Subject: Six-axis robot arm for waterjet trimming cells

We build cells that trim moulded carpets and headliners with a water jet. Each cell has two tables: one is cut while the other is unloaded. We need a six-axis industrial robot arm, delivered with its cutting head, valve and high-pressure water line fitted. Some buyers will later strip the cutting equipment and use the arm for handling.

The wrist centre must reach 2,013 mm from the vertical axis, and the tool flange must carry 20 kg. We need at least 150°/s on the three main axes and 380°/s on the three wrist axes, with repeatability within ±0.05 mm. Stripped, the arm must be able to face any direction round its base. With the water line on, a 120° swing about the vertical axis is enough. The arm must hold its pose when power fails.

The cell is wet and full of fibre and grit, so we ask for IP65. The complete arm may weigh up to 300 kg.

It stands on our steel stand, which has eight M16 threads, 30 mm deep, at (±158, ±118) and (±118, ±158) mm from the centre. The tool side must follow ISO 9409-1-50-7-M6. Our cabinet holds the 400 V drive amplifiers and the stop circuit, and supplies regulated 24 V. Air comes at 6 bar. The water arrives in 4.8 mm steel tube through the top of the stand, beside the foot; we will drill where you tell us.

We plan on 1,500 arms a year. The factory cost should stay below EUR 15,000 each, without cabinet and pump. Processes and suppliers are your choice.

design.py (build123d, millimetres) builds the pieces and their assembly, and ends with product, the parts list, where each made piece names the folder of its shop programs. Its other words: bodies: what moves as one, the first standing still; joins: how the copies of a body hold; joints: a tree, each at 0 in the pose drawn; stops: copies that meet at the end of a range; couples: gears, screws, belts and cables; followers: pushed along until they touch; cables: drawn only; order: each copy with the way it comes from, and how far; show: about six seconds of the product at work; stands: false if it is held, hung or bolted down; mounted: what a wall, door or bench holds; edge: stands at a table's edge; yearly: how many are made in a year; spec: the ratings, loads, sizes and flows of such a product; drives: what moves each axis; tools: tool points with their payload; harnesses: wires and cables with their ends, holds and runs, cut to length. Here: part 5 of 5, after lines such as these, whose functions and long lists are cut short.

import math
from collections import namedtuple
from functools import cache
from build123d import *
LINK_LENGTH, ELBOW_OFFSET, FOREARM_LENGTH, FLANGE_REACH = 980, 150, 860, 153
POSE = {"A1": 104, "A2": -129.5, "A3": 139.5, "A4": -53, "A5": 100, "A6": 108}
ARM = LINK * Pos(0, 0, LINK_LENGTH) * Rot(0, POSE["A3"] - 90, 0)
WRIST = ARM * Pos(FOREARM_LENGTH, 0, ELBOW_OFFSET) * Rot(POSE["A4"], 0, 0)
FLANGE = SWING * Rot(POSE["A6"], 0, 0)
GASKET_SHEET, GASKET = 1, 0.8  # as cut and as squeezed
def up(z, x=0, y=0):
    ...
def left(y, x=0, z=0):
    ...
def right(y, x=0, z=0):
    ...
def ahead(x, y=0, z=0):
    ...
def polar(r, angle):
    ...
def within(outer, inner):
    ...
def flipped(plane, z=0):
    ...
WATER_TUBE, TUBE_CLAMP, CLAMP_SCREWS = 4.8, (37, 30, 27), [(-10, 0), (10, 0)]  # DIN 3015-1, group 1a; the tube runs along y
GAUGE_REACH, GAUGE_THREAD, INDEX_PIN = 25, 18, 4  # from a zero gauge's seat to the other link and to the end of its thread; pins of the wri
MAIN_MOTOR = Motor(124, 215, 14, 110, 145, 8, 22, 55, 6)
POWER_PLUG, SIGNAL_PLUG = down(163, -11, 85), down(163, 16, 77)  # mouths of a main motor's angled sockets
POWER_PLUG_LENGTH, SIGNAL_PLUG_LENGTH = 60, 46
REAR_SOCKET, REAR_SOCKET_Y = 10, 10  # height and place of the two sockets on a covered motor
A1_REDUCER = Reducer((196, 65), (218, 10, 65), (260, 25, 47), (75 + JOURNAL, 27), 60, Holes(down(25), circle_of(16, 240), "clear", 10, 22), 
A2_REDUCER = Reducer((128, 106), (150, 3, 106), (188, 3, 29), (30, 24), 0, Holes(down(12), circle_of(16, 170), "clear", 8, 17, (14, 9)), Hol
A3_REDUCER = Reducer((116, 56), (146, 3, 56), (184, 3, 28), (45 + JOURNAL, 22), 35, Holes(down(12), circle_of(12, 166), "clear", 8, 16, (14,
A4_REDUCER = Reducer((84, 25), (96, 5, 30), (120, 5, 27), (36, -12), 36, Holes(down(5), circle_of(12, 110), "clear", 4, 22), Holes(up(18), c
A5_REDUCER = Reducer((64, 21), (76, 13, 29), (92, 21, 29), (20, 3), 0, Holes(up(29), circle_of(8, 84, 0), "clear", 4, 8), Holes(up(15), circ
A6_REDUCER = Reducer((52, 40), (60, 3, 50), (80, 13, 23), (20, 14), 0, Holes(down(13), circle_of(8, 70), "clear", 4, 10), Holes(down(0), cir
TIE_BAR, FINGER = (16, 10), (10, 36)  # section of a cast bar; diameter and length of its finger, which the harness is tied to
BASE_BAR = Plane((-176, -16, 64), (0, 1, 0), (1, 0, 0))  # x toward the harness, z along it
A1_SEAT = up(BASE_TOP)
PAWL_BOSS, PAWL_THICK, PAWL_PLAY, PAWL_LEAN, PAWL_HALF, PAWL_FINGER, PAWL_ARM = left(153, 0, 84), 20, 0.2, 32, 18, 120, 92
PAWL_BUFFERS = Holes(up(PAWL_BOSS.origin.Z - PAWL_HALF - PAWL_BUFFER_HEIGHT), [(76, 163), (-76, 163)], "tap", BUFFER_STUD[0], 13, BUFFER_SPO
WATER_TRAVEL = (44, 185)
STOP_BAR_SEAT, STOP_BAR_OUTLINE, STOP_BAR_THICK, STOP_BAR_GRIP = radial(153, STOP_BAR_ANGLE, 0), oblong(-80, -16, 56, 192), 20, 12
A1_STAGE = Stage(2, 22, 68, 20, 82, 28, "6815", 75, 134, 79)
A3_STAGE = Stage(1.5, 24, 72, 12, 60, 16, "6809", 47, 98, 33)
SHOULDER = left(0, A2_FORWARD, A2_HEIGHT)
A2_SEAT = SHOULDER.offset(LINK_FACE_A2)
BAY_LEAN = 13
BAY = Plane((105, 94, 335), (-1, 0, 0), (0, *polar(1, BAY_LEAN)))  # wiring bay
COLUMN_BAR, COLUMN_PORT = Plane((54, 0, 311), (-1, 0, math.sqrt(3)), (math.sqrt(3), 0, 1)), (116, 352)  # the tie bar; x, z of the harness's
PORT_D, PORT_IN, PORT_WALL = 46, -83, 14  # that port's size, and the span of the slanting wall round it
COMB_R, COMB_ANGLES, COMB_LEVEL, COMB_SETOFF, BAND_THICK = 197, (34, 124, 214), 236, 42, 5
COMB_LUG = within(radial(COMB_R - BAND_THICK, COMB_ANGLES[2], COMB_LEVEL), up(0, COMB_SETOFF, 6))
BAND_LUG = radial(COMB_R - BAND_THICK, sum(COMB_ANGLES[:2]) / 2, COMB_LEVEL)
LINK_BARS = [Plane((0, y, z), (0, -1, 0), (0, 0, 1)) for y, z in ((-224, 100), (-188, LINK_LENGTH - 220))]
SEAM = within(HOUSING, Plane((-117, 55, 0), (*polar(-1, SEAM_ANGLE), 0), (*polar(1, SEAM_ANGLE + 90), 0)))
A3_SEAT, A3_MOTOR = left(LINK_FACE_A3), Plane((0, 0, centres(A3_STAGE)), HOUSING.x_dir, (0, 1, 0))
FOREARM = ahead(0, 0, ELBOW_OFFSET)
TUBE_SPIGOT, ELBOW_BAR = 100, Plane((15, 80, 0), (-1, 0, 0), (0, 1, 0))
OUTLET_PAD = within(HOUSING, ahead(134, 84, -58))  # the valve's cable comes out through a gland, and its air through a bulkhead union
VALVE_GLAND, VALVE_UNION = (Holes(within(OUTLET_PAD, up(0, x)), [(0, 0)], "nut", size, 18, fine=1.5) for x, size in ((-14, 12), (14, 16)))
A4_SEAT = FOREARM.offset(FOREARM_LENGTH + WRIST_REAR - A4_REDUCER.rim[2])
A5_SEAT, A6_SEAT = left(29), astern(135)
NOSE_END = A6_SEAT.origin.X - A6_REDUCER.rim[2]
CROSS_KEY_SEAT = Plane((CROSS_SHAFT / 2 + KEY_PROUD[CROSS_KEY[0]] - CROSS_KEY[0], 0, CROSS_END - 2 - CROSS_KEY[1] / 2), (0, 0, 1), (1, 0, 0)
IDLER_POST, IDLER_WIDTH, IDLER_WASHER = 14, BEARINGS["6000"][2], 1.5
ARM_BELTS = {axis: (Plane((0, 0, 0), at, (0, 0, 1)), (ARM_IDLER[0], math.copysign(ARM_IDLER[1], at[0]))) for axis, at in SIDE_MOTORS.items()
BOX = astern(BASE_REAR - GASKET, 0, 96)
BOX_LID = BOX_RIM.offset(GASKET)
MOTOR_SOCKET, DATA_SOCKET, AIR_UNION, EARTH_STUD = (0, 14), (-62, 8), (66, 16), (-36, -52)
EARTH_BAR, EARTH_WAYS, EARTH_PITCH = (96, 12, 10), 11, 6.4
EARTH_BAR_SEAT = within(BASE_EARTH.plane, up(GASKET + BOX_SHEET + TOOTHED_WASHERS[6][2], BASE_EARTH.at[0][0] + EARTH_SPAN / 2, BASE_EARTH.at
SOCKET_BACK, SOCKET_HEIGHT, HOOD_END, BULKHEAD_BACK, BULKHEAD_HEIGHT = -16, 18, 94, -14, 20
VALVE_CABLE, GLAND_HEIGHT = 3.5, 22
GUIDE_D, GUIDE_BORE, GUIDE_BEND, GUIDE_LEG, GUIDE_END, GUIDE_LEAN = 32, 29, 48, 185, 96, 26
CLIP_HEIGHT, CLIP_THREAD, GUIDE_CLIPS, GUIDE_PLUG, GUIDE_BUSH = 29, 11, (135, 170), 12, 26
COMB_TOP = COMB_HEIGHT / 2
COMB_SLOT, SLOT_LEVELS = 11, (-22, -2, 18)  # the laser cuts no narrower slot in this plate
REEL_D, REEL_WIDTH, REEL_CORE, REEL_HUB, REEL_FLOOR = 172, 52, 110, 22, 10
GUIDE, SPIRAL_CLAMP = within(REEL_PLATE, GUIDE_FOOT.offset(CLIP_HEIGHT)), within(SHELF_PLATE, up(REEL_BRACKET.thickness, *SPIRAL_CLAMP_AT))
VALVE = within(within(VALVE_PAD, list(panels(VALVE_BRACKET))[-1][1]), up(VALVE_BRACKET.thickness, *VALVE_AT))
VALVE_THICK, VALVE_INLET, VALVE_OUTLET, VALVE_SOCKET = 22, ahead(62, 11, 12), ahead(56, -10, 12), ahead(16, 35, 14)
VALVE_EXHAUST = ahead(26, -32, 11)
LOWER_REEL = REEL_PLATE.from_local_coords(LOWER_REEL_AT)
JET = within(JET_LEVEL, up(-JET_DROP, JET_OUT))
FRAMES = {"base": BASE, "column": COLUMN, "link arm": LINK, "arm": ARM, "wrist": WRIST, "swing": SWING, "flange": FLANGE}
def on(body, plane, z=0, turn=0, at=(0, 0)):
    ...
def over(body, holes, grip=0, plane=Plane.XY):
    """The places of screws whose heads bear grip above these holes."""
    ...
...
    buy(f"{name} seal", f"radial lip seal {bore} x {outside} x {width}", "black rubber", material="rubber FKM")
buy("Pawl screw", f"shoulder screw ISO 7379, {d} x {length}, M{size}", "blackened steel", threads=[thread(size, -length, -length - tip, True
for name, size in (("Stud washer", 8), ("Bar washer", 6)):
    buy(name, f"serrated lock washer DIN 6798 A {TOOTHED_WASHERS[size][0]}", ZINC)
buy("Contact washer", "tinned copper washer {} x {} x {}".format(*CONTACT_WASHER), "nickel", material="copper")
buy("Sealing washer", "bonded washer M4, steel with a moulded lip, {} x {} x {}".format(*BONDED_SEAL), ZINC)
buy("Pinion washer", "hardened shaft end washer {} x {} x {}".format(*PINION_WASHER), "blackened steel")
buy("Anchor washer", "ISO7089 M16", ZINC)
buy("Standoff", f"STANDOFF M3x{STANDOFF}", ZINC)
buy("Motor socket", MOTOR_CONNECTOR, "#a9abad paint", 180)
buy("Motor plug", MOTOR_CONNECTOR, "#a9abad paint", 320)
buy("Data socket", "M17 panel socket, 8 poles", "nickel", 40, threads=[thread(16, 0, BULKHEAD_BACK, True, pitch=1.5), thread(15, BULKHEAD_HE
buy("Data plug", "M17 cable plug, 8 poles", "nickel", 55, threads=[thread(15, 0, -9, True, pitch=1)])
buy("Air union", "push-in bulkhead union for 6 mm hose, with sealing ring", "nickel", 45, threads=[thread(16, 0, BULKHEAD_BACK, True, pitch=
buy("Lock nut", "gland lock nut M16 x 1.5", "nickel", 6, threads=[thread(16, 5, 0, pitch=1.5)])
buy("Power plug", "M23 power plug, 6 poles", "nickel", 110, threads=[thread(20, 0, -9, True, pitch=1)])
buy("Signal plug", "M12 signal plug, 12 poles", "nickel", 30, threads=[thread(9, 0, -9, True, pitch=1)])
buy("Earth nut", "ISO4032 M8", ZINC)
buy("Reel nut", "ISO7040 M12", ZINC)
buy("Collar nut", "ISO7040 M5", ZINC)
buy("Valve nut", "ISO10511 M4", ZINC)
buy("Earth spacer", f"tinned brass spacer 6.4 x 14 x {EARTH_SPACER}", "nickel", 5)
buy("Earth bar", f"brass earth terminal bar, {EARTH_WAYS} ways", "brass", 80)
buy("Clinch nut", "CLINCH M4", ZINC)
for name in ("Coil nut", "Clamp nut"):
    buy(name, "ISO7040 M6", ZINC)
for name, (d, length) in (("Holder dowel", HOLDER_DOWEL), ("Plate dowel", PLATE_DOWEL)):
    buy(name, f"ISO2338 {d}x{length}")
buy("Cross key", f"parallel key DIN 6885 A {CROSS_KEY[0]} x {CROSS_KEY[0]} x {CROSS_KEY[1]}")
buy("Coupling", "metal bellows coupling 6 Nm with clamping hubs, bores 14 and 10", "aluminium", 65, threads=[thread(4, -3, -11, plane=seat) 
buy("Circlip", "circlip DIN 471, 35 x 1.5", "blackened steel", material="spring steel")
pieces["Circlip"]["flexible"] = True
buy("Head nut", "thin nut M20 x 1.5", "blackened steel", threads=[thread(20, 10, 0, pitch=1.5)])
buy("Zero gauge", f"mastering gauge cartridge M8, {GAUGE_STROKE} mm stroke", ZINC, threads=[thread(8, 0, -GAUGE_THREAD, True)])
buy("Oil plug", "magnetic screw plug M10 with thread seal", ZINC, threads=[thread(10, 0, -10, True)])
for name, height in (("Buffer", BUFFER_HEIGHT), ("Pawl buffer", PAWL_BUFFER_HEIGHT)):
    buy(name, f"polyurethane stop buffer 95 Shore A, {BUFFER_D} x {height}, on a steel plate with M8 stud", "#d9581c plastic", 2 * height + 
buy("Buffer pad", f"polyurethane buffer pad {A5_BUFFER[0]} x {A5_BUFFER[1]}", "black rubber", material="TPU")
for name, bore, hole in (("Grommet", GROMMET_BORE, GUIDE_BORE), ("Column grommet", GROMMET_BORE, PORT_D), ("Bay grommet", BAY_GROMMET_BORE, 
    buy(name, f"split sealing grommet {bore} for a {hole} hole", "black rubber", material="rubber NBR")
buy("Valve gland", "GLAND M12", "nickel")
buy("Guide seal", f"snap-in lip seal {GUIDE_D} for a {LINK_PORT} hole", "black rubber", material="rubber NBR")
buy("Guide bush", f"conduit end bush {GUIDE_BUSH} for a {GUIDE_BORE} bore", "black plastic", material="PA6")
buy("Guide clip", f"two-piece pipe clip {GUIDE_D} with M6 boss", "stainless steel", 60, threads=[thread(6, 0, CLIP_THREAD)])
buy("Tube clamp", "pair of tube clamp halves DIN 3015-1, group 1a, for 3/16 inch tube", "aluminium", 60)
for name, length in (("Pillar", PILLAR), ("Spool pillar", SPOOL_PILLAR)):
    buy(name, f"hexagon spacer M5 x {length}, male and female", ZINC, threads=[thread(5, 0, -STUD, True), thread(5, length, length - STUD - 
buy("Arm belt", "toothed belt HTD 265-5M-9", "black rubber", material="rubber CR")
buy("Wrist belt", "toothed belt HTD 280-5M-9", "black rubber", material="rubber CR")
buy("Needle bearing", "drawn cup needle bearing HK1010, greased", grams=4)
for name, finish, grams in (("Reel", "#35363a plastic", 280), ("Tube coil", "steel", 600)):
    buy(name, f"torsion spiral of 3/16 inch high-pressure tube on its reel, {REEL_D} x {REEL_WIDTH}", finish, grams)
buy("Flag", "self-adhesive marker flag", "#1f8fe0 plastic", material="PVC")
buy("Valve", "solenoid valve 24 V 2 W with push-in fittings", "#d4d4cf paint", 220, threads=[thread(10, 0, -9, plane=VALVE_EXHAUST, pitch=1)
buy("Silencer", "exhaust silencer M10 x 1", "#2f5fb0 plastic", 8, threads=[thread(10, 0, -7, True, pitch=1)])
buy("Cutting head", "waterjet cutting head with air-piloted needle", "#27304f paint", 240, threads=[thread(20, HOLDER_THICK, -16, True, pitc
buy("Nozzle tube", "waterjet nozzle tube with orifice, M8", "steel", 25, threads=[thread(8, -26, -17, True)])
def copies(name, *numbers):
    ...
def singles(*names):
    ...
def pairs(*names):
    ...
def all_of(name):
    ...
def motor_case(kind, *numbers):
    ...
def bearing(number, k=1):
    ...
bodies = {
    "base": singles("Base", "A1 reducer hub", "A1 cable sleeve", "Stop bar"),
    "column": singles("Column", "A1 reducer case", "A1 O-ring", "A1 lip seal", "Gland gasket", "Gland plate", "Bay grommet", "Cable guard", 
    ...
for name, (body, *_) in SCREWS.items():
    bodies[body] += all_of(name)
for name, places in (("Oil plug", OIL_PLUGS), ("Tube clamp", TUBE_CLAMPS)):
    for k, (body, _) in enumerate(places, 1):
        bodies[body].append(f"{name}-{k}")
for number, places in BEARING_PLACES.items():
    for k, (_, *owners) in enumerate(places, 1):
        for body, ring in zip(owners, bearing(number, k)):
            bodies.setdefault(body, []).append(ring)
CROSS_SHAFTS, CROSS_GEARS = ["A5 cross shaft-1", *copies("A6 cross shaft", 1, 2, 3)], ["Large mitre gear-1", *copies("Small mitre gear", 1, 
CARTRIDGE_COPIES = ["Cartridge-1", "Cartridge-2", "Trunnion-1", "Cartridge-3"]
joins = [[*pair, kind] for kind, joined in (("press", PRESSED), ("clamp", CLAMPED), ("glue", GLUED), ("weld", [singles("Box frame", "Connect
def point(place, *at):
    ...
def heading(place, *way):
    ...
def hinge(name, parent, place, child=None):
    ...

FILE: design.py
# The A5 shaft and the A6 rotor are counted from the wrist, so the one turn that A4 and A5 add to them is left out
joints = [
    {**hinge("A1", "base", on("base", A1_SEAT, 38), "column"), "range": [limit - POSE["A1"] for limit in WATER_TRAVEL]}, hinge("A2", "column", on("column", A2_SEAT, 34), "link arm"), hinge("A3", "link arm", on("arm", A3_SEAT, 30), "arm"),
    hinge("A4", "arm", on("arm", A4_SEAT, 15), "wrist"), hinge("A5", "wrist", on("wrist", left(0)), "swing"), hinge("A6", "swing", on("swing", ahead(NOSE_END)), "flange"),
    hinge("A1 gear", "column", on("column", A1_SEAT, A1_STAGE.seat)), hinge("A1 rotor", "column", MOTORS["A1"][1]), hinge("A2 rotor", "column", MOTORS["A2"][1]),
    hinge("A3 gear", "arm", on("arm", A3_SEAT, A3_STAGE.seat)), hinge("A3 rotor", "arm", MOTORS["A3"][1]),
    hinge("A4 shaft", "arm", on("arm", flipped(A4_SEAT))), hinge("A4 rotor", "arm", MOTORS["A4"][1]),
    hinge("A5 input", "swing", on("wrist", A5_SEAT)), hinge("A5 cross shaft", "wrist", CARTRIDGES[0]), hinge("A5 shaft", "wrist", SHAFT_ENDS), hinge("A5 rotor", "arm", MOTORS["A5"][1]),
    hinge("A6 input", "swing", CARTRIDGES[3]), hinge("A6 swing shaft", "swing", CARTRIDGES[2]), hinge("A6 cross shaft", "wrist", CARTRIDGES[1]), hinge("A6 rotor", "wrist", SHAFT_ENDS),
    *[hinge(name, body, place * Pos(0, 0, IDLER_WIDTH / 2)) for place, name, body in BEARING_PLACES["6000"]],
    {**hinge("A1 pawl", "base", STOP_PAWL * Pos(0, 0, PAWL_THICK / 2)), "range": [0, 2 * PAWL_LEAN]},
]
followers = [{"joint": "A1 pawl", "between": singles("Stop pawl", "Column"), "pushed": True}]
stops = [{"joint": "A1 pawl", "at": angle, "between": ["Stop pawl-1", f"Pawl buffer-{k}"]} for k, angle in ((1, 0), (2, 2 * PAWL_LEAN))]


def reduced(follower, axis, ratio, output="hub"):
    return {"follows": follower, "drive": axis, "ratio": ratio, "between": singles(f"{axis} reducer input", f"{axis} reducer {output}"), "unit": True}


couples = [
    reduced("A1 gear", "A1", A1_REDUCER.ratio), {"follows": "A1 rotor", "drive": "A1 gear", "ratio": -A1_STAGE.wheel / A1_STAGE.pinion, "between": singles("A1 pinion", "A1 centre gear")},
    reduced("A2 rotor", "A2", A2_REDUCER.ratio),
    reduced("A3 gear", "A3", A3_REDUCER.ratio), {"follows": "A3 rotor", "drive": "A3 gear", "ratio": -A3_STAGE.wheel / A3_STAGE.pinion, "between": singles("A3 pinion", "A3 centre gear")},
    reduced("A4 shaft", "A4", A4_REDUCER.ratio, "case"), {"follows": "A4 rotor", "drive": "A4 shaft", "between": singles("Motor pulley", "A4 shaft pulley"), "belt": "Arm belt-1"},
    reduced("A5 input", "A5", -A5_REDUCER.ratio), {"follows": "A5 cross shaft", "drive": "A5 input", "between": singles("Wrist drive pulley", "Wrist driven pulley"), "belt": "Wrist belt-1"},
    {"follows": "A5 shaft", "drive": "A5 cross shaft", "ratio": -1, "between": singles("Hollow mitre gear", "Large mitre gear")},
    {"follows": "A5 rotor", "drive": "A5 shaft", "between": ["Motor pulley-2", "A5 shaft pulley-1"], "belt": "Arm belt-2"},
    reduced("A6 input", "A6", -A6_REDUCER.ratio), {"follows": "A6 swing shaft", "drive": "A6 input", "ratio": -1, "between": copies("Small mitre gear", 2, 3)},
    {"follows": "A6 cross shaft", "drive": "A6 swing shaft", "between": ["Wrist drive pulley-2", "Wrist driven pulley-2"], "belt": "Wrist belt-2"},
    {"follows": "A6 rotor", "drive": "A6 cross shaft", "ratio": -1, "between": copies("Small mitre gear", 4, 1)},
    # The idlers run on the belts' backs, and so turn the other way as if the belts were crossed
    *[{"follows": IDLER_NAMES[k], "drive": shaft, "between": [bearing("6000", k + 1)[0], pulley], "belt": belt, "crossed": True} for k, (shaft, pulley, belt) in enumerate((
        ("A4 shaft", "A4 shaft pulley-1", "Arm belt-1"), ("A5 shaft", "A5 shaft pulley-1", "Arm belt-2"), ("A5 cross shaft", "Wrist drive pulley-1", "Wrist belt-1"), ("A6 cross shaft", "Wrist drive pulley-2", "Wrist belt-2")))],
]
# Rated and peak are the reducers' limits for lasting load and for speeding up. At 80% (wrist 70%) the motors give 1000, 1345, 460, 106, 106 and 66 Nm, and three times that at peak.
# A2's peak is set under its reducer's: with the weight and the inertia force at the shoulder, it tilts A1's bearing with 2950 Nm, of 3200 allowed.
# A6's motor turns with A5 as well as with A4
drives = [{"joint": axis, "by": [f"{kind} motor stator-{k}", f"{kind} motor rotor-{k}"], "rated": rated, "peak": peak, "speed": speed, "brake": True, **coupled} for axis, kind, k, rated, peak, speed, coupled in (
    ("A1", "Main", 1, 980, 2450, 200, {}), ("A2", "Main", 2, 1250, 2250, 175, {}), ("A3", "Elbow", 1, 340, 850, 190, {}),
    ("A4", "Wrist", 1, 82, 178, 430, {}), ("A5", "Wrist", 2, 61, 96, 430, {"with": "A4"}), ("A6", "Wrist", 3, 21, 44, 630, {"with": "A4"}))]


# ---------------------------------------------------------------- order of assembly
def put(names, place=None, travel=0):
    """Brought in along the place's z, or from the other side if the travel is negative."""
    step = {"put": [names] if isinstance(names, str) else names}
    return {**step, "from": heading(place, 0, 0, travel), "travel": abs(travel)} if travel else step


def drive(name, travel=0):
    _, _, length, places = SCREWS[name]
    return put(all_of(name), places[0], travel or length + 5)


def drive_round(name, travel):
    """Screws that stand round a tube or a bell, one by one."""
    return [put(screw, place, travel) for screw, place in zip(all_of(name), SCREWS[name][3])]


def laid(name, how="opened"):
    return {"put": [name], "in_place": how}


def group(name, *steps):
    return {"group": name, "steps": list(steps)}


def reducer_parts(axis):
    return singles(*[f"{axis} reducer {part}" for part in ("case", "hub", "input")])


def motor_parts(kind, k):
    return [*motor_case(kind, k), f"{kind} motor rotor-{k}"]


def hollow_drive(axis, seat):
    return group(f"{axis} reducer", put(reducer_parts(axis)), laid(f"{axis} O-ring-1"), put(f"{axis} centre gear-1", seat, 50), put(f"{axis} cable sleeve-1", seat, -150))


def fit_pulley(name, k, set_screw, travel):
    place = PULLEY_PLACES[name][k - 1]
    return [put(f"{name}-{k}", place, travel), put(set_screw, place * left(0).location, 8)]


def sleeve_part(k, part):
    return CARTRIDGE_COPIES[k].replace("-", f" {part}-")


def cartridge_unit(k):
    """Each bearing is pressed onto the shaft by its inner ring, while the shaft stands on its end."""
    place = CARTRIDGES[k]
    shaft = group(f"cross shaft {k + 1}", put(CROSS_SHAFTS[k]), put(CROSS_GEARS[k], place, -25), put(bearing("6900", 2 * k + 1), place, 45))
    return group(f"cartridge {k + 1}", put(CARTRIDGE_COPIES[k]), put(f"Cartridge seal-{k + 1}", place, 20), shaft, put(f"@cross shaft {k + 1}", place, -60), put(bearing("6900", 2 * k + 2), place, 30),
                 put(f"Cross key-{k + 1}", place * CROSS_KEY_SEAT.location, 6), laid(sleeve_part(k, "O-ring")))


def fit_cartridge(k, screw, travel, *washers):
    return [*[put(part, CARTRIDGES[k], travel) for part in (sleeve_part(k, "shim"), f"@cartridge {k + 1}", *washers)], drive(screw, travel)]


def fit_idler(k, pin, screw):
    return [put(part, IDLERS[k - 1], 40) for part in (pin, bearing("6000", k), f"Idler washer-{k}", screw)]


def tension_belt(k, axis):
    """The idler comes from the side, against the belt's back."""
    *parts, lock = fit_idler(k, f"{axis} idler pin-1", f"{axis} idler screw-1")
    return [group(f"{axis} idler", *parts), put(f"@{axis} idler", IDLERS[k - 1] * left(0).location, math.copysign(40, ARM_BELTS[axis][1][1])), lock]


def screw_in(name, first, places, travel=16):
    return [put(f"{name}-{k}", place, travel) for k, place in enumerate(places, first)]


def oil_plugs(body):
    return [put(f"Oil plug-{k}", place, 16) for k, (owner, place) in enumerate(OIL_PLUGS, 1) if owner == body]


def fit_clamp(k, screws):
    place = TUBE_CLAMPS[k - 1][1]
    return [put(f"Tube clamp-{k}", place, 20), put(screws, place, 45)]


def close_cheek(k):
    """The belt drive on one side of the wrist, and its cover."""
    side = CARTRIDGES[k - 1]
    return [*fit_pulley("Wrist drive pulley", k, f"Wrist set screw-{k}", -25), put(f"Wrist belt-{k}", side, 25), *fit_pulley("Wrist driven pulley", k, f"Wrist set screw-{k + 2}", -25),
            *fit_idler(k + 2, f"Wrist idler pin-{k}", f"Wrist idler screw-{k}"), put(f"Wrist gasket-{k}", side, 30), put(f"Wrist cover-{k}", side, 30)]


def behind_spool(nut):
    """In between the pillars, then onto its screw."""
    return {"put": [nut], "path": [[math.hypot(*move) * v for v in heading(REELS[1], *move)] for move in ((0, 0, -20), (-90, -156, 0))]}


def fit_comb(k):
    return [put(f"Comb-{k}", COMBS[k - 1] * ahead(0).location, 30), put(copies("Comb screw", 2 * k - 1, 2 * k), COMBS[k - 1] * ahead(0).location, -20)]


VERTICAL, CROSSWISE, ALONG_ARM, ABOVE_ARM, ACROSS_WRIST, ALONG_NOSE, BEHIND, OFF_LID, OFF_BAY = (
    Location(), on("column", SHOULDER), on("arm", FOREARM), ARM, CARTRIDGES[0], CARTRIDGES[3], on("base", BOX), on("base", BOX_LID), on("column", BAY))
EARTH_REACH = {"Link": 210, "Column": 25, "Arm": 150}
order = [
    hollow_drive("A1", VERTICAL),
    group("column", put("Column-1"), put("A1 lip seal-1", VERTICAL, -130), put(bearing("6815"), VERTICAL, -130), put("@A1 reducer", VERTICAL, -140), drive("A1 case screw")),
    put("Base-1"), *screw_in("Pawl buffer", 1, over("base", PAWL_BUFFERS)), put("Stop pawl-1", STOP_PAWL, -40), put("Pawl screw-1", STOP_PAWL, -70),
    put("Drain O-ring-1", VERTICAL, 10), put("@column", VERTICAL, 40), drive("A1 hub screw", 170), *oil_plugs("base"),
    group("A1 pinion", put("A1 pinion-1"), put(bearing("6007"), VERTICAL, 60)),
    group("A1 motor", put(motor_parts("Main", 1)), laid("Main motor O-ring-1"), put("@A1 pinion", VERTICAL, -55), put("Pinion washer-1", VERTICAL, -10), drive("Pinion screw")),
    put("@A1 motor", VERTICAL, 110), drive("A1 motor screw"),
    group("A2 reducer", put(reducer_parts("A2")), laid("A2 O-ring-1")), put("@A2 reducer", CROSSWISE, -170), drive("A2 case screw"),
    group("A2 motor", put(motor_parts("Main", 2)), laid("Main motor O-ring-2")), put("@A2 motor", CROSSWISE, 80), drive("A2 motor screw"),
    *oil_plugs("column"),
    group("link arm", put("Link arm-1"), *screw_in("Buffer", 1, BUFFERS)),
    put("@link arm", CROSSWISE, -60), drive("A2 hub screw", 210),

    hollow_drive("A3", CROSSWISE),
    group("A3 motor", put(motor_parts("Elbow", 1)), laid("Elbow motor O-ring-1"), put("A3 pinion-1", CROSSWISE, -45), put("Pinion set screw-1", A3_PINION * left(0).location, 12)),
    group("A4 motor", put(motor_parts("Wrist", 1)), *fit_pulley("Motor pulley", 1, "Arm set screw-1", -30)),
    group("A5 motor", put(motor_parts("Wrist", 2)), *fit_pulley("Motor pulley", 2, "Arm set screw-2", -35)),
    group("A6 motor", put(motor_parts("Wrist", 3)), put("Coupling-1", ALONG_ARM, 45), put("Coupling screw-1", ABOVE_ARM, 25), put("Motor spacer-1", ALONG_ARM, 65)),
    group("bearing plate", put("Bearing plate-1"), put(bearing("6807"), ALONG_ARM, 15), put("A4 shaft pulley-1", ALONG_ARM, -20), put("Circlip-1", ALONG_ARM, 10)),
    # The drive unit is built and its belts are tensioned on the bench. The forearm's shafts plug into it, and it lifts out whole for a change of belts.
    group("wrist motors", put("Motor plate-1"), put("@A4 motor", ALONG_ARM, -50), put("@A5 motor", ALONG_ARM, -50), drive("Side motor screw"), put("Arm belt-2", ALONG_ARM, 40), put("A5 shaft pulley-1", ALONG_ARM, 40),
          put(bearing("6805", 2), ALONG_ARM, -85), put("@A6 motor", ALONG_ARM, -85), drive("A6 motor screw"), *tension_belt(2, "A5"), put("Arm belt-1", ALONG_ARM, 25),
          put(copies("Pillar", 1, 2, 3), ALONG_ARM, 15), put("@bearing plate", ALONG_ARM, 30), put("Bearing cover-1", ALONG_ARM, 15), drive("Bearing plate screw"), *tension_belt(1, "A4")),
    group("arm", put("Arm housing-1"), put("A3 lip seal-1", CROSSWISE, -90), put(bearing("6809"), CROSSWISE, -90), put("@A3 reducer", CROSSWISE, -110), drive("A3 case screw"),
          put("@A3 motor", CROSSWISE, 240), drive("A3 motor screw", 240), put(pairs("Plate dowel"), ABOVE_ARM, 40), put("@wrist motors", ABOVE_ARM, 170), drive("Motor plate screw", 40),
          put(["Valve gland-1", "Air union-2"], on("arm", OUTLET_PAD), 20), *oil_plugs("arm")),
    put("@arm", CROSSWISE, 60), drive("A3 hub screw", 140),

    *[cartridge_unit(k) for k in range(4)],
    group("swing", put("Swing housing-1"), *fit_cartridge(3, "Nose cartridge screw", 110), put(reducer_parts("A6"), ALONG_NOSE, 70), drive("A6 case screw"), put("Tool flange-1", ALONG_NOSE, 20), drive("Flange screw"), *oil_plugs("swing")),
    group("A6 shaft", put("Inner shaft-1"), put(bearing("6800"), ALONG_ARM, 20), put("Small mitre gear-4", ALONG_ARM, 20)),
    group("carrier", put("Shaft carrier-1"), put(bearing("6805"), ALONG_ARM, 20), put("Carrier seal-1", ALONG_ARM, 10), put("Hollow mitre gear-1", ALONG_ARM, 20), laid("Carrier O-ring-1")),
    group("inner shafts", put("Middle shaft-1"), put("Needle bearing-2", ALONG_ARM, -65), put("Needle bearing-1", ALONG_ARM, -15), put("Shaft seal-1", ALONG_ARM, 10), put("@carrier", ALONG_ARM, 30),
          put("@A6 shaft", ALONG_ARM, 560)),
    group("wrist", put("Wrist body-1"), *screw_in("Buffer pad", 1, BUFFER_PADS), *fit_cartridge(0, "Left cartridge screw", 50), *fit_cartridge(1, "Right cartridge screw", 55),
          put("Carrier shim-1", ALONG_ARM, -20), put("@inner shafts", ALONG_ARM, -45), drive("Carrier screw", 30), *oil_plugs("wrist"),
          put("@swing", ALONG_ARM, 110), put(reducer_parts("A5"), ACROSS_WRIST, 35), drive("A5 case screw"), drive("A5 hub screw"), *fit_cartridge(2, "Trunnion screw", 55, copies("Sealing washer", 1, 2, 3, 4)), put(bearing("6809", 2), ACROSS_WRIST, -30),
          put("Bearing retainer-1", ACROSS_WRIST, -30), drive("Retainer screw"), *close_cheek(1), drive("Left cover screw"), *close_cheek(2), drive("Right cover screw")),
    group("outer shaft", put("Outer shaft-1"), put(reducer_parts("A4"), ALONG_ARM, 45)),
    group("forearm", put("Forearm tube-1"), put("@outer shaft", ALONG_ARM, 470), drive("A4 hub screw"), put("Wrist collar-1", ALONG_ARM, 35), put("@wrist", ALONG_ARM, 540), *drive_round("A4 case screw", 35)),
    put("@forearm", ALONG_ARM, 300), *drive_round("Tube screw", 65), put("Coupling screw-2", ABOVE_ARM, 60),

    group("box", put("Connector box-1"), group("frame", put("Box frame-1"), put(copies("Clinch nut", 1, 2, 3, 4), OFF_LID, -10)), put("@frame", BEHIND, 30), put(copies("Standoff", *range(1, 7)), BEHIND, -20)),
    put("Box gasket-1", BEHIND, 30), put(pairs("Contact washer"), BEHIND, 30), put("@box", BEHIND, 30), drive("Box screw"),
    put(pairs("Bar washer"), BEHIND, 90), put("Earth bar-1", BEHIND, 90), put(copies("Bar washer", 3, 4), BEHIND, 90), drive("Base earth screw"),
    *[put(f"Earth spacer-{k}", EARTH_POINTS[name], travel) for k, (name, travel) in enumerate(EARTH_REACH.items(), 1)],
    put(singles("Resolver board", "Memory board"), BEHIND, 90), drive("Board screw"),
    # The harness is laid, tied and earthed here, with every opening free. The gland plate, the lower link cover, their gaskets and the cable guide are threaded on it and hang aside until then.
    *[drive(f"{name} earth screw", travel) for name, travel in EARTH_REACH.items()],
    group("lower cover", put("Lower link cover-1"), put("Guide seal-1", CROSSWISE, -15)), put("Lower link gasket-1", CROSSWISE, -25), put("@lower cover", CROSSWISE, -25), drive("Lower cover screw"),
    put("Gland gasket-1", OFF_BAY, 20), put("Gland plate-1", OFF_BAY, 20), put("Bay grommet-1", OFF_BAY, 15), put("Column grommet-1", CROSSWISE, -25),
    group("guide", put("Cable guide-1"), put("Guide bush-1", CROSSWISE, 20), put(pairs("Guide clip"), on("column", GUIDE_MOUTH), -65)), put("@guide", CROSSWISE, -55),
    group("lower reel", put("Reel bracket-1"), put(singles("Reel", "Tube coil"), CROSSWISE, -30), drive("Lower reel screw"), drive("Lower coil screw", 70), put(["Reel nut-1", *copies("Coil nut", 1, 2, 3, 4)], CROSSWISE, 22)),
    put("@lower reel", CROSSWISE, -30), drive("Reel bracket screw"), drive("Guide clip screw"), put("Grommet-1", on("column", GUIDE_MOUTH), -16),
    group("lid", put("Connector lid-1"), put(copies("Clinch nut", 5, 6, 7, 8), OFF_LID, -10), put("Motor socket-1", OFF_LID, 30), drive("Socket screw"), put(singles("Data socket", "Air union"), OFF_LID, 25), put(copies("Lock nut", 1, 2), OFF_LID, -20),
          put("Stud washer-1", OFF_LID, -10), drive("Earth screw"), put("Stud washer-2", OFF_LID, 25), put("Earth nut-1", OFF_LID, 25)),
    put("Lid gasket-1", OFF_LID, 20), put("@lid", OFF_LID, 45), drive("Box lid screw"), put("Earth nut-2", OFF_LID, 25), put(singles("Motor plug", "Data plug"), OFF_LID, 40),
    put(singles("Power plug", "Signal plug"), VERTICAL, -15), put(["Power plug-2", "Signal plug-2"], CROSSWISE, -15),
    put("Cable guard-1", OFF_BAY, 30), drive("Guard screw"), put("Upper link gasket-1", CROSSWISE, -40), put("Upper link cover-1", CROSSWISE, -40), drive("Upper cover screw"),
    put("Elbow gasket-1", on("arm", SEAM), 140), put("Elbow cover-1", on("arm", SEAM), 140), drive("Elbow cover screw", 100),
    put("Bay gasket-1", ABOVE_ARM, 30), put("Motor bay lid-1", ABOVE_ARM, 30), drive("Bay lid screw"), put("Equipment plate-1", ABOVE_ARM, 130), drive("Equipment plate screw"),
    put("Gauge holder-1", GAUGES[0], 20), drive("Gauge holder screw"), *screw_in("Zero gauge", 1, GAUGES, GAUGE_REACH + 3),
    *[put(f"Anchor washer-{k}", VERTICAL, 20) for k in range(1, 9)], *drive_round("Anchor screw", 60),

    put("Stop bar-1", on("base", STOP_BAR_SEAT), 30), drive("Stop bar screw"),
    group("band", put("Comb band-1"), *fit_comb(1), *fit_comb(2)), put("@band", on("column", BAND_LUG), 40), drive("Band screw"), drive("Band tab screw"),
    group("rear comb", put("Comb plate-1"), *fit_comb(3)), put("@rear comb", on("column", COMB_LUG), 40), drive("Comb plate screw"),
    put(copies("Spool pillar", 1, 2, 3), CROSSWISE, -15),
    put("Spool bracket-1", CROSSWISE, -30), drive("Spool bracket screw"), put("Flag-1", CROSSWISE, -20), put(["Reel-2", "Tube coil-2"], CROSSWISE, -30), drive("Upper reel screw"),
    drive("Upper coil screw", 70), *[behind_spool(nut) for nut in ["Coil nut-5", "Reel nut-2", *copies("Coil nut", 6, 7, 8)]],
    put("Valve bracket-1", ABOVE_ARM, -30), drive("Valve bracket screw"), put("Valve-1", on("arm", VALVE), 30), drive("Valve screw"), put(copies("Valve nut", 1, 2), on("arm", VALVE), -15), put("Silencer-1", on("arm", within(VALVE, VALVE_EXHAUST)), 15),
    drive("Collar screw"), put("Collar nut-1", SCREWS["Collar screw"][3][0], -14),
    group("holder", put("Head holder-1"), put("Holder dowel-1", ALONG_NOSE, -15)), put("@holder", ALONG_NOSE, 20), drive("Holder screw"), *[put(name, on("flange", JET), travel) for name, travel in (("Cutting head-1", 50), ("Head nut-1", -30), ("Nozzle tube-1", -15))],
    *fit_clamp(1, all_of("Spiral clamp screw")), put(pairs("Clamp nut"), VERTICAL, 15),
    *fit_clamp(2, pairs("Arm clamp screw")), *fit_clamp(3, copies("Arm clamp screw", 3, 4)), *fit_clamp(4, all_of("Head clamp screw")),
]


# ---------------------------------------------------------------- wiring
# The drives, the brake outputs and the stop circuit that cuts them are in the cabinet, which is left out.
#   400 V from each drive, by the motor socket: A1, A2 7 A (21 A peak) on AWG16; A3 3.2 A (10 A) on AWG18; A4 to A6 1.6 A (5 A) on AWG20; each with its earth.
#   24 V from the brake outputs, by the motor socket: A1, A2 0.8 A; A3 0.6 A; A4 to A6 0.3 A; all on AWG22; and 0.1 A from an output to the jet's valve, on a thin round cable that its gland can seal.
#   24 V 0.3 A and RS-485, by the data socket, to the resolver board (fused 1 A), which makes 12 V for the exciter and 3.3 V for its logic and the memory board.
#   Each resolver and winding sensor reaches J1 to J6 of that board by four screened pairs. Their drain wires have pins at both ends, and the board's screws earth them.
#   Earth: from the lid's stud to the bar on the base; from the bar to the motor socket's frame, the column, the link arm, the arm housing and each motor.
#   A1, A2 and A3 twist loose, greased single cores and thin pairs in a braid, not thick cables. The fitter ties them off with the axes at mid-travel.
#   The motor socket has the phases on 1 to 18, the brakes on 21 to 32 and the valve on 33 and 34. Its modules and frame (38) are numbered through as one insert
def spot(body, *at):
    return point(FRAMES[body], *at)


def hold(body, at, along, **words):
    return {"at": spot(body, *at), "along": heading(FRAMES[body], *along), **words}


def end(copy, by, place, z=0, **words):
    return {"on": copy, "by": by, "at": point(place, 0, 0, z), "out": heading(place), "row": heading(place, 1, 0, 0), **words}


def motor_ends(k, stator):
    motor, place = MOTORS[f"A{k}"]
    if motor == MAIN_MOTOR:
        return {f"power {k}": end(stator, "M23 6", place * POWER_PLUG.location, POWER_PLUG_LENGTH, drawn=f"Power plug-{k}", keyed="axis number and lead length"),
                f"signal {k}": end(stator, "M12 12", place * SIGNAL_PLUG.location, SIGNAL_PLUG_LENGTH, drawn=f"Signal plug-{k}", keyed="axis number and lead length")}
    return {f"{kind} {k}": end(stator, by, place * Pos(0, y), motor.length + REAR_SOCKET, keyed="axis number and lead length")
            for kind, by, y in (("power", "Mini-Fit 2x3", REAR_SOCKET_Y), ("signal", "Micro-Fit 2x6", -REAR_SOCKET_Y))}


def motor_wires(k, size, amps, brake):
    phases = [(net, f"socket.{3 * (k - 1) + n}", size, colour, amps) for n, (net, colour) in enumerate(zip("UVW", ("brown", "black", "grey")), 1)]
    others = [("PE", f"earth bar.{k}", size, "green-yellow", 0), ("BRAKE", f"socket.{19 + 2 * k}", "AWG22", "red", brake), ("BRAKE_0V", f"socket.{20 + 2 * k}", "AWG22", "blue", brake)]
    return [[f"A{k}_{net}", source, f"power {k}.{pin}", f"{gauge} PTFE flex {colour}", load] for pin, (net, source, gauge, colour, load) in enumerate(phases + others, 1)]


def resolver_pins(k):
    return [net for pair in (("EXC_P", "EXC_N"), (f"SIN_P{k}", f"SIN_N{k}"), (f"COS_P{k}", f"COS_N{k}"), (f"TEMP{k}", "GND")) for net in (*pair, "SCREEN")]


def resolver_pairs(k):
    ways = [[net, str(pin), str(pin), colour, 0.05] for pin, (net, colour) in enumerate(zip(resolver_pins(k), ("white", "brown", "black") * 4), 1)]
    return [{"kind": "2x0.08 screened PTFE robot cable, twisted pair with drain", "d": 2.2, "from": f"board {k}", "to": f"signal {k}", "cores": ways[n:n + 3]} for n in range(0, len(ways), 3)]


def cores(nets, amps):
    return [[net, str(pin), str(pin), colour, amps] for pin, (net, colour) in enumerate(zip(nets, ("white", "brown", "green", "yellow")), 1)]


def supply_line(name, start, way, length, cover=None, **contents):
    """From the connector box over the edge of the stand, toward the cabinet."""
    way = [spot("base", *at) for at in way]
    return {"name": name, "ends": {"robot": start, "cabinet": {"by": "open", "at": way[-1], "out": [0, 0, 1]}}, "runs": [{"via": ["robot", length, *way[:-1], "cabinet"], **({"cover": cover} if cover else {})}], **contents}


def ready_made(kind, d, **words):
    return [{"kind": kind, "d": d, "from": "robot", "to": "cabinet", **words}]


def covered(cover, *via):
    return {"via": list(via), "cover": cover}


AIR_HOSE, BUNDLE_R, TRUNK_R = "blue PU hose 6x4", 8.4, 10.2


def tied(body, copy, bar, radius=BUNDLE_R):
    return hold(body, tuple(bar.from_local_coords((TIE_BAR[0] / 2 + radius, 0, 25))), tuple(bar.z_dir), tie=copy)


def lug(screw, size, place, *out):
    return {"on": screw, "by": f"ring M{size}", "at": point(place), "out": heading(place, *out), "row": heading(place)}


def bar_ways(first, last):
    middle = (first + last - EARTH_WAYS - 1) / 2 * EARTH_PITCH
    return end("Earth bar-1", "ferrule", on("base", within(EARTH_BAR_SEAT, right(-EARTH_BAR[1] / 2, middle, EARTH_BAR[2] / 2))), pitch=EARTH_PITCH)


ARM_HARNESS = {
    "name": "Arm", "after": "Board screw-1",
    "ends": {"socket": end("Motor plug-1", "heavy-duty 38", on("base", flipped(within(LID_FACE, up(0, *MOTOR_SOCKET)))), -SOCKET_BACK, drawn="Motor socket-1", amps=16),
             "air in": end("Air union-1", "fitting", on("base", flipped(within(LID_FACE, up(0, *AIR_UNION)))), -BULKHEAD_BACK),
             "earth bar": bar_ways(2, EARTH_WAYS),
             **{f"{name} earth": lug(f"{name} earth screw-1", 6, place * Pos(0, 0, EARTH_SPACER), *out) | {"after": f"{name} earth screw-1"} for (name, place), out in zip(EARTH_POINTS.items(), ((0, 1, 0), (0, 1, 0), (1, 0, 0)))},
             "air out": end("Air union-2", "fitting", on("arm", flipped(VALVE_UNION.plane)), -BULKHEAD_BACK), "solenoid": end("Valve-1", "Micro-Fit 2x1", on("arm", within(VALVE, VALVE_SOCKET)), fitted_in_place=True),
             **{f"board {k}": {"board": "Resolver board-1", "ref": f"J{k}", "keyed": "axis number and lead length"} for k in range(1, 7)},
             **{name: plug for k, axis in enumerate(drives, 1) for name, plug in motor_ends(k, axis["by"][0]).items()}},
    "holds": {"base": tied("base", "Base-1", BASE_BAR, TRUNK_R),
              "column": tied("column", "Column-1", COLUMN_BAR, TRUNK_R),
              "gland": hold("column", tuple(BAY.offset(GASKET + 1).origin), tuple(BAY.z_dir), by="Bay grommet-1", after="Bay grommet-1"),
              "port": hold("column", (COLUMN_PORT[0], PORT_IN - PORT_WALL / 2, COLUMN_PORT[1]), (0, -1, 0), by="Column grommet-1", after="Column grommet-1"),
              "guard": hold("column", tuple(BAY.from_local_coords((3, 40, 44))), (0, *polar(1, 90 + BAY_LEAN))),
              "guide": hold("column", tuple(GUIDE_MOUTH.offset(GUIDE_PLUG / 2).origin), tuple(GUIDE_MOUTH.z_dir), by="Grommet-1", after="Grommet-1"),
              **{name: tied("link arm", "Link arm-1", bar) for name, bar in zip(("link foot", "link head"), LINK_BARS)},
              "elbow": tied("arm", "Arm housing-1", ELBOW_BAR),
              "wrist motors": hold("arm", (70, 130, 88), (0, -1, 0)), "valve": hold("arm", tuple(VALVE_GLAND.plane.offset(GLAND_HEIGHT - 7).origin), tuple(OUTLET_PAD.z_dir), by="Valve gland-1")},

    "runs": [["socket", 165, "base"], ["air in", 180, "base"], ["earth bar", 95, spot("base", -208, -16, 86), "base"],
             ["Link earth", 180, spot("link arm", 0, -200, 48), spot("link arm", 0, -238, 80), "link foot"], ["Column earth", 70, "guard"], ["Arm earth", 160, "elbow"],
             *[[f"board {k}", length, spot("base", -246, y, 46 + 6 * k), spot("base", -205, 4, 62), "base"] for k, (y, length) in enumerate(((40, 185), (40, 165), (24, 150), (40, 180), (40, 165), (24, 150)), 1)],
             covered("braid", "base", 520, spot("base", -50, 0, 68), spot("base", 0, 0, 136), spot("base", 0, 0, 262), "column"),
             covered("shrink", "column", 130, spot("column", 104, 45, 330), "gland", 63, "guard"),
             covered("conduit 7", "guard", 330, spot("column", 80, 116, 425), spot("column", 30, 122, 385), spot("column", -30, 105, 347), spot("column", -92, 80, 372), "power 1"),
             covered("sleeve", "guard", 275, spot("column", 76, 112, 432), spot("column", 10, 100, 405), spot("column", -45, 82, 385), "signal 1"),
             covered("conduit 7", "guard", 245, spot("column", 84, 96, 440), spot("column", 70, 74, 495), spot("column", 74, 105, 531), "power 2"),
             covered("sleeve", "guard", 170, spot("column", 88, 112, 450), "signal 2"),
             ["column", 125, spot("column", COLUMN_PORT[0], -40, COLUMN_PORT[1]), "port"],
             covered("sleeve", "port", 330, spot("column", COLUMN_PORT[0] - 4, -115, COLUMN_PORT[1]), spot("column", 66, -210, 330), spot("column", 56, -320, 308), "guide"),
             covered("braid", "guide", 415, *[point(on("column", GUIDE), *at) for at in ((GUIDE_BEND, 0, 0), (14, 0, 14), (0, 0, GUIDE_BEND), (0, 0, GUIDE_END))], spot("link arm", 0, -216, 48), "link foot"),
             covered("ties", "link foot", 685, spot("link arm", 0, -262, 440), "link head"),
             covered("braid", "link head", 475, spot("link arm", 0, -176, LINK_LENGTH - 40), spot("arm", 0, -120, 0), spot("arm", 0, 0, 0), "elbow"),
             ["elbow", 155, spot("arm", 0, 195, 30), "power 3"], ["elbow", 190, spot("arm", 0, 205, 40), "signal 3"],
             covered("ties", "elbow", 230, spot("arm", 34, 198, 42), "wrist motors"),
             *[["wrist motors", length, spot("arm", 62, y, 88), f"{kind} {k}"] for k, y, length in ((4, 10, 185), (5, 70, 125)) for kind in ("power", "signal")],
             *[["wrist motors", 190, spot("arm", 62, 84, 128), spot("arm", 22, 40, 146), f"{kind} 6"] for kind in ("power", "signal")],
             ["elbow", 190, spot("arm", 45, 150, -30), "air out"],
             ["elbow", 230, spot("arm", 45, 140, -30), point(on("arm", VALVE_GLAND.plane), 0, 0, -35), "valve", 170, spot("arm", 186, 72, -60), spot("arm", 172, 66, -118), "solenoid"]],
    "wires": [wire for k, rating in enumerate([("AWG16", 7, 0.8)] * 2 + [("AWG18", 3.2, 0.6)] + [("AWG20", 1.6, 0.3)] * 3, 1) for wire in motor_wires(k, *rating)]
    + [["FRAME_PE", "socket.38", "earth bar.10", "AWG14 PTFE green-yellow", 0]]
    + [[f"{name.upper()}_PE", f"earth bar.{way}", f"{name} earth.1", "AWG14 PTFE flex green-yellow", 0] for way, name in enumerate(EARTH_POINTS, 7)],
    "cables": [pair for k in range(1, 7) for pair in resolver_pairs(k)]
    + [{"kind": AIR_HOSE, "d": 6, "from": "air in", "to": "air out"},
       {"kind": "2x0.14 PUR robot cable", "d": VALVE_CABLE, "from": "socket", "to": "solenoid", "cores": [["JET", "33", "1", "red", 0.1], ["JET_0V", "34", "2", "blue", 0.1]]}],
}
harnesses = [
    ARM_HARNESS,
    {"name": "Valve hose", "after": "Silencer-1", "ends": {"union": end("Air union-2", "fitting", on("arm", VALVE_UNION.plane), BULKHEAD_HEIGHT), "valve": end("Valve-1", "fitting", on("arm", within(VALVE, VALVE_INLET)))},
     "runs": [["union", 250, spot("arm", 204, 102, -60), spot("arm", 190, 100, -130), spot("arm", 185, 70, -165), "valve"]], "cables": [{"kind": AIR_HOSE, "d": 6, "from": "union", "to": "valve"}]},
    {"name": "Memory lead", "after": "Board screw-1", "ends": {"resolvers": {"board": "Resolver board-1", "ref": "J8", "keyed": "lead length"}, "memory": {"board": "Memory board-1", "ref": "J1"}},
     "runs": [covered("twisted", "resolvers", 135, spot("base", -240, 0, 156), "memory")],
     "wires": [[net, f"resolvers.{pin}", f"memory.{pin}", f"AWG26 {colour}", amps] for net, pin, _, colour, amps in cores(("+3V3", "GND", "SDA", "SCL"), 0.01)]},
    {"name": "Data lead", "after": "Board screw-1",
     "ends": {"resolvers": {"board": "Resolver board-1", "ref": "J7", "keyed": "lead length"}, "socket": end("Data socket-1", "solder", on("base", flipped(within(LID_FACE, up(0, *DATA_SOCKET)))), -BULKHEAD_BACK, pitch=2.5)},
     "runs": [covered("twisted", "resolvers", 105, spot("base", -240, 84, 130), "socket")],
     "wires": [[net, f"resolvers.{pin}", f"socket.{pin}", f"AWG24 {colour}", amps] for net, pin, _, colour, amps in cores(("+24V", "GND", "BUS_A", "BUS_B"), 0.3)]},
    {"name": "Lid bond", "after": "Board screw-1",
     "ends": {"bar": bar_ways(1, 1), "stud": lug("Earth screw-1", 8, STUD_INSIDE * Pos(0, 0, EARTH_WASHER), 0, -1, 0)},
     "runs": [["bar", 135, spot("base", -238, 16, 62), "stud"]], "wires": [["PE", "stud.1", "bar.1", "10 mm2 flex green-yellow", 0]]},
    supply_line("Motor cable", end("Motor socket-1", "heavy-duty 38", on("base", LID_FACE, at=MOTOR_SOCKET), HOOD_END, drawn="Motor plug-1", amps=16), [[-436, 0, 114], [-478, 0, 44], [-470, 0, -70]], 270, cables=ready_made("motor cable", 22, amps=7)),
    supply_line("Data cable", end("Data socket-1", "M17 8", on("base", LID_FACE, BULKHEAD_HEIGHT, at=DATA_SOCKET), SIGNAL_PLUG_LENGTH, drawn="Data plug-1"), [[-410, 62, 72], [-432, 62, -70]], 240, cables=ready_made("grey screened data cable", 8, amps=0.3)),
    supply_line("Earth lead", lug("Earth screw-1", 8, STUD_OUTSIDE * Pos(0, 0, EARTH_WASHER + EARTH_NUT), -1, 0, 0), [[-325, 72, 50], [-372, 50, 10], [-385, 36, -70]], 210,
                wires=[["PE", "robot.1", "cabinet.1", "10 mm2 green-yellow", 0]]),
    supply_line("Air line", end("Air union-1", "fitting", on("base", LID_FACE, at=AIR_UNION), BULKHEAD_HEIGHT), [[-350, -66, 92], [-374, -66, -70]], 240, "grey conduit 12", cables=ready_made(AIR_HOSE, 6)),
]


def through(body, at, along):
    return [body, spot(body, *at), heading(FRAMES[body], *along)]


def coil(body, plane, first, last, radii, heights):
    """Turns about the plane's normal from one angle to another."""
    count = round(abs(last - first) / 45)
    places = [on(body, plane, heights[0] + (heights[1] - heights[0]) * k / count, first + (last - first) * k / count) * Pos(radii[0] + (radii[1] - radii[0]) * k / count, 0) for k in range(count + 1)]
    return [[body, point(place), heading(place, 0, last - first, 0)] for place in places]


COIL_TURNS, COIL_ROWS = 9, [(-30, -5, 21, 108), (-1, -14, 50, 112), (-2, -77, 80, 94), (-3, -140, 110, 76)]  # x and z of the centre, lean and radius of every third turn


def wrist_coil(wider, last):
    """Eighths of turns that fan out round the bent wrist, from the top of the forearm on."""
    way = []
    for k in (6, *range(8, last + 1)):
        row, share = divmod(k / 24, 1)
        x, z, lean, r = (a + (b - a) * share for a, b in zip(COIL_ROWS[int(row)], COIL_ROWS[int(row) + 1]))
        place = WRIST * Pos(x, 0, z) * Rot(0, lean, 0) * Rot(180 + 45 * k, 0, 0) * Pos(0, 0, r + wider)
        way.append(["swing" if row else "wrist" if way else "arm", point(place), heading(place, 0, -1, 0)])
    return way


def clamped(k, way=1):
    body, place = TUBE_CLAMPS[k - 1]
    return [[body, point(place, 0, side * way * TUBE_CLAMP[1] / 2, TUBE_CLAMP[2] / 2), heading(place, 0, way, 0)] for side in (-1, 1)]


def at_jet(at, along):
    return ["flange", point(on("flange", JET), *at), heading(on("flange", JET), *along)]


# The water comes through a springy steel tube: a spiral in the combs for A1, a torsion coil each for A2 and A3, and open coils round the wrist.
# Each is held at both ends: the spiral in the stand and under the reel bracket, the A3 coil on its reel and on the arm's neck, the wrist's coils on the forearm and on the head's holder.
# The grey sleeve is limp and ends at the valve. The jet's pilot air is strapped to the tube at the wrist.
# The spiral's lead lies under the combs and screws through them as A1 turns. Its 1060 degrees at radius 300 open to radius 318 and close to 279, in slots that take 220 to 324,
# from 60 degrees before the pose to 81 beyond it; the first comb then stays 43 degrees off the riser. With this dress on, the cell's program keeps A1 within that, and the stop bar and the pawl block it beyond.
SPIRAL_RADII, RISER_ANGLE, LEAD_LEVEL = (296, 304, 298), 35, COMB_LEVEL - COMB_TOP - 7
SPIRAL = [turn for z, r in zip(SLOT_LEVELS, SPIRAL_RADII) for turn in coil("column", up(COMB_LEVEL + z), COMB_ANGLES[0], COMB_ANGLES[0] + 225, (r, r), (0, 0)) + coil("column", up(COMB_LEVEL + z), -56, -11, (r, r), (8, 17))][:-3]
RISER = [through("base", (*polar(SPIRAL_RADII[0], RISER_ANGLE), z), (0, 0, 1)) for z in (3, LEAD_LEVEL - 40)]  # from the pump's line in the stand
TUBE_COUPLING = Plane((-118, -361, 444), (1, 0, 0), (0, *polar(1, 82)))


def through_coupling(length):
    return [through("link arm", tuple(TUBE_COUPLING.offset(way * length / 2).origin), tuple(TUBE_COUPLING.z_dir)) for way in (-1, 1)]


cables = [
    {"d": WATER_TUBE, "finish": "stainless steel", "through": [*RISER, *coil("base", up(LEAD_LEVEL), RISER_ANGLE + 8, RISER_ANGLE + 31, SPIRAL_RADII[:1] * 2, (0, 3)), *SPIRAL, *clamped(1, -1),
                                                               through("column", (120, -396, 276), (1, -0.3, 0.2)), through("column", (LOWER_REEL.X + 82, -410, LOWER_REEL.Z), (0, 0, 1))]},
    {"d": WATER_TUBE, "finish": "stainless steel", "through": [through("column", (LOWER_REEL.X - 60, -410, LOWER_REEL.Z - 56), (-0.68, 0, 0.73)), *through_coupling(90), through("link arm", (-115, -284, 1010), (0, 0.05, 1))]},
    {"d": 18, "finish": "#b4b9bf plastic", "through": [through("link arm", (-40, -222, 975), (-1, -0.1, 0.1)), through("link arm", (-108, -226, 925), (-0.2, 0.2, -1)), through("link arm", (-86, -138, 804), (0.3, 0.7, -0.6)),
                                                       through("arm", (138, -70, -187), (0.55, 0.83, 0)), through("arm", (182, 25, -173), (0.3, 0.9, 0.3))]},
    {"d": WATER_TUBE, "finish": "stainless steel", "through": [["link arm", point(REELS[1], 0, REEL_D / 2 - 6, 22), heading(REELS[1], 1, 0, 0)], through("arm", (215, -266, 92), (1, 0.15, 0.1)), through("arm", (272, -185, 106), (0.2, 1, 0.2)), *clamped(2),
                                                               through("arm", (470, -58, 224), (1, 0.6, 0.4)), *clamped(3, -1), through("arm", (720, -8, 252), (1, -0.2, 0.1)), *wrist_coil(0, 8 * COIL_TURNS - 8),
                                                               *clamped(4, -1), at_jet((-29, 44, -15), (1, 0, -0.15)), at_jet((0, 7, -20), (0, -1, 0))]},
    {"d": 5, "finish": "#4673b8 plastic", "through": [through("arm", tuple(within(VALVE, VALVE_OUTLET).origin), (0, 0, -1)), through("arm", (200, 92, -110), (0, 0.3, 1)), through("arm", (196, 98, 40), (0, 0, 1)), through("arm", (212, 95, 202), (0.4, -0.3, 1)), through("arm", (250, 56, 216), (1, -1, -0.1)),
                                                      through("arm", (360, 16, 217), (1, 0, 0.1)), through("arm", (470, 14, 233), (1, 0, 0)), through("arm", (610, 23, 230), (1, 0, 0.05)), through("arm", (720, -6, 258), (1, -0.3, 0.1)),
                                                      *wrist_coil(6, 8 * COIL_TURNS - 2), at_jet((0, 0, 61), (0, 0, -1))]},
    *[{"d": d, "finish": "stainless steel", "through": through_coupling(length)} for d, length in ((24, 54), (15, 84))],
]

# With the nozzle upright, the arm cuts a 400 mm square on one table, swings over to slit the work on the other, draws back for unloading and returns.
# It stays within the travel of the water tube's spiral and coils. A1 to A6, then seconds.
CUTTING_CYCLE = [(-19, 72, -7, -15, -40, 56, 1.2), (-19, 82, -8, -15, -42, 65, 0.4), (-25, 91, -36, -15, -38, 44, 0.7), (-42, 88, -29, -40, -48, 47, 0.7), (-42, 80, -2, -40, -44, 69, 0.7), (-19, 82, -8, -15, -42, 65, 0.7),
                 (-19, 72, -7, -15, -40, 56, 0.4), (46, 71, -5, 10, -35, 61, 1), (45, 81, -6, 10, -40, 68, 0.4), (43, 91, -35, 10, -27, 52, 0.7), (10, -35, 10, 0, 0, 0, 1.8), (0, 0, 0, 0, 0, 0, 0.8)]

product = {
    "name": "Six-axis industrial robot arm, 2013 mm reach",
    "yearly": 1500,
    "pieces": pieces, "bodies": bodies, "joins": joins, "joints": joints, "stops": stops, "followers": followers, "couples": couples, "drives": drives, "order": order, "harnesses": harnesses, "cables": cables,
    "tools": [{"on": "Tool flange-1", "at": point(FLANGE, FLANGE_REACH, 0, 0), "payload_kg": 20}],
    "stands": False, "mounted": ["Base-1", *all_of("Anchor screw")], "edge": [-1, 0, 360],  # screwed to the cell's steel stand
    "show": [{"move": dict(zip(POSE, angles)), "seconds": seconds} for *angles, seconds in CUTTING_CYCLE],
    "spec": {"grams": 271000,  # 256 kg of robot and an estimated 15 kg of process equipment with its stop bar
             "flows": [{"of": "air", "bar": 6, "bore": 4, "in": point(on("base", LID_FACE, BULKHEAD_HEIGHT - 2, at=AIR_UNION)), "out": point(on("arm", within(VALVE, VALVE_INLET), -2))}],
             "volts": 400, "mates": [["Tool flange-1", "PCD 50"]]},
}
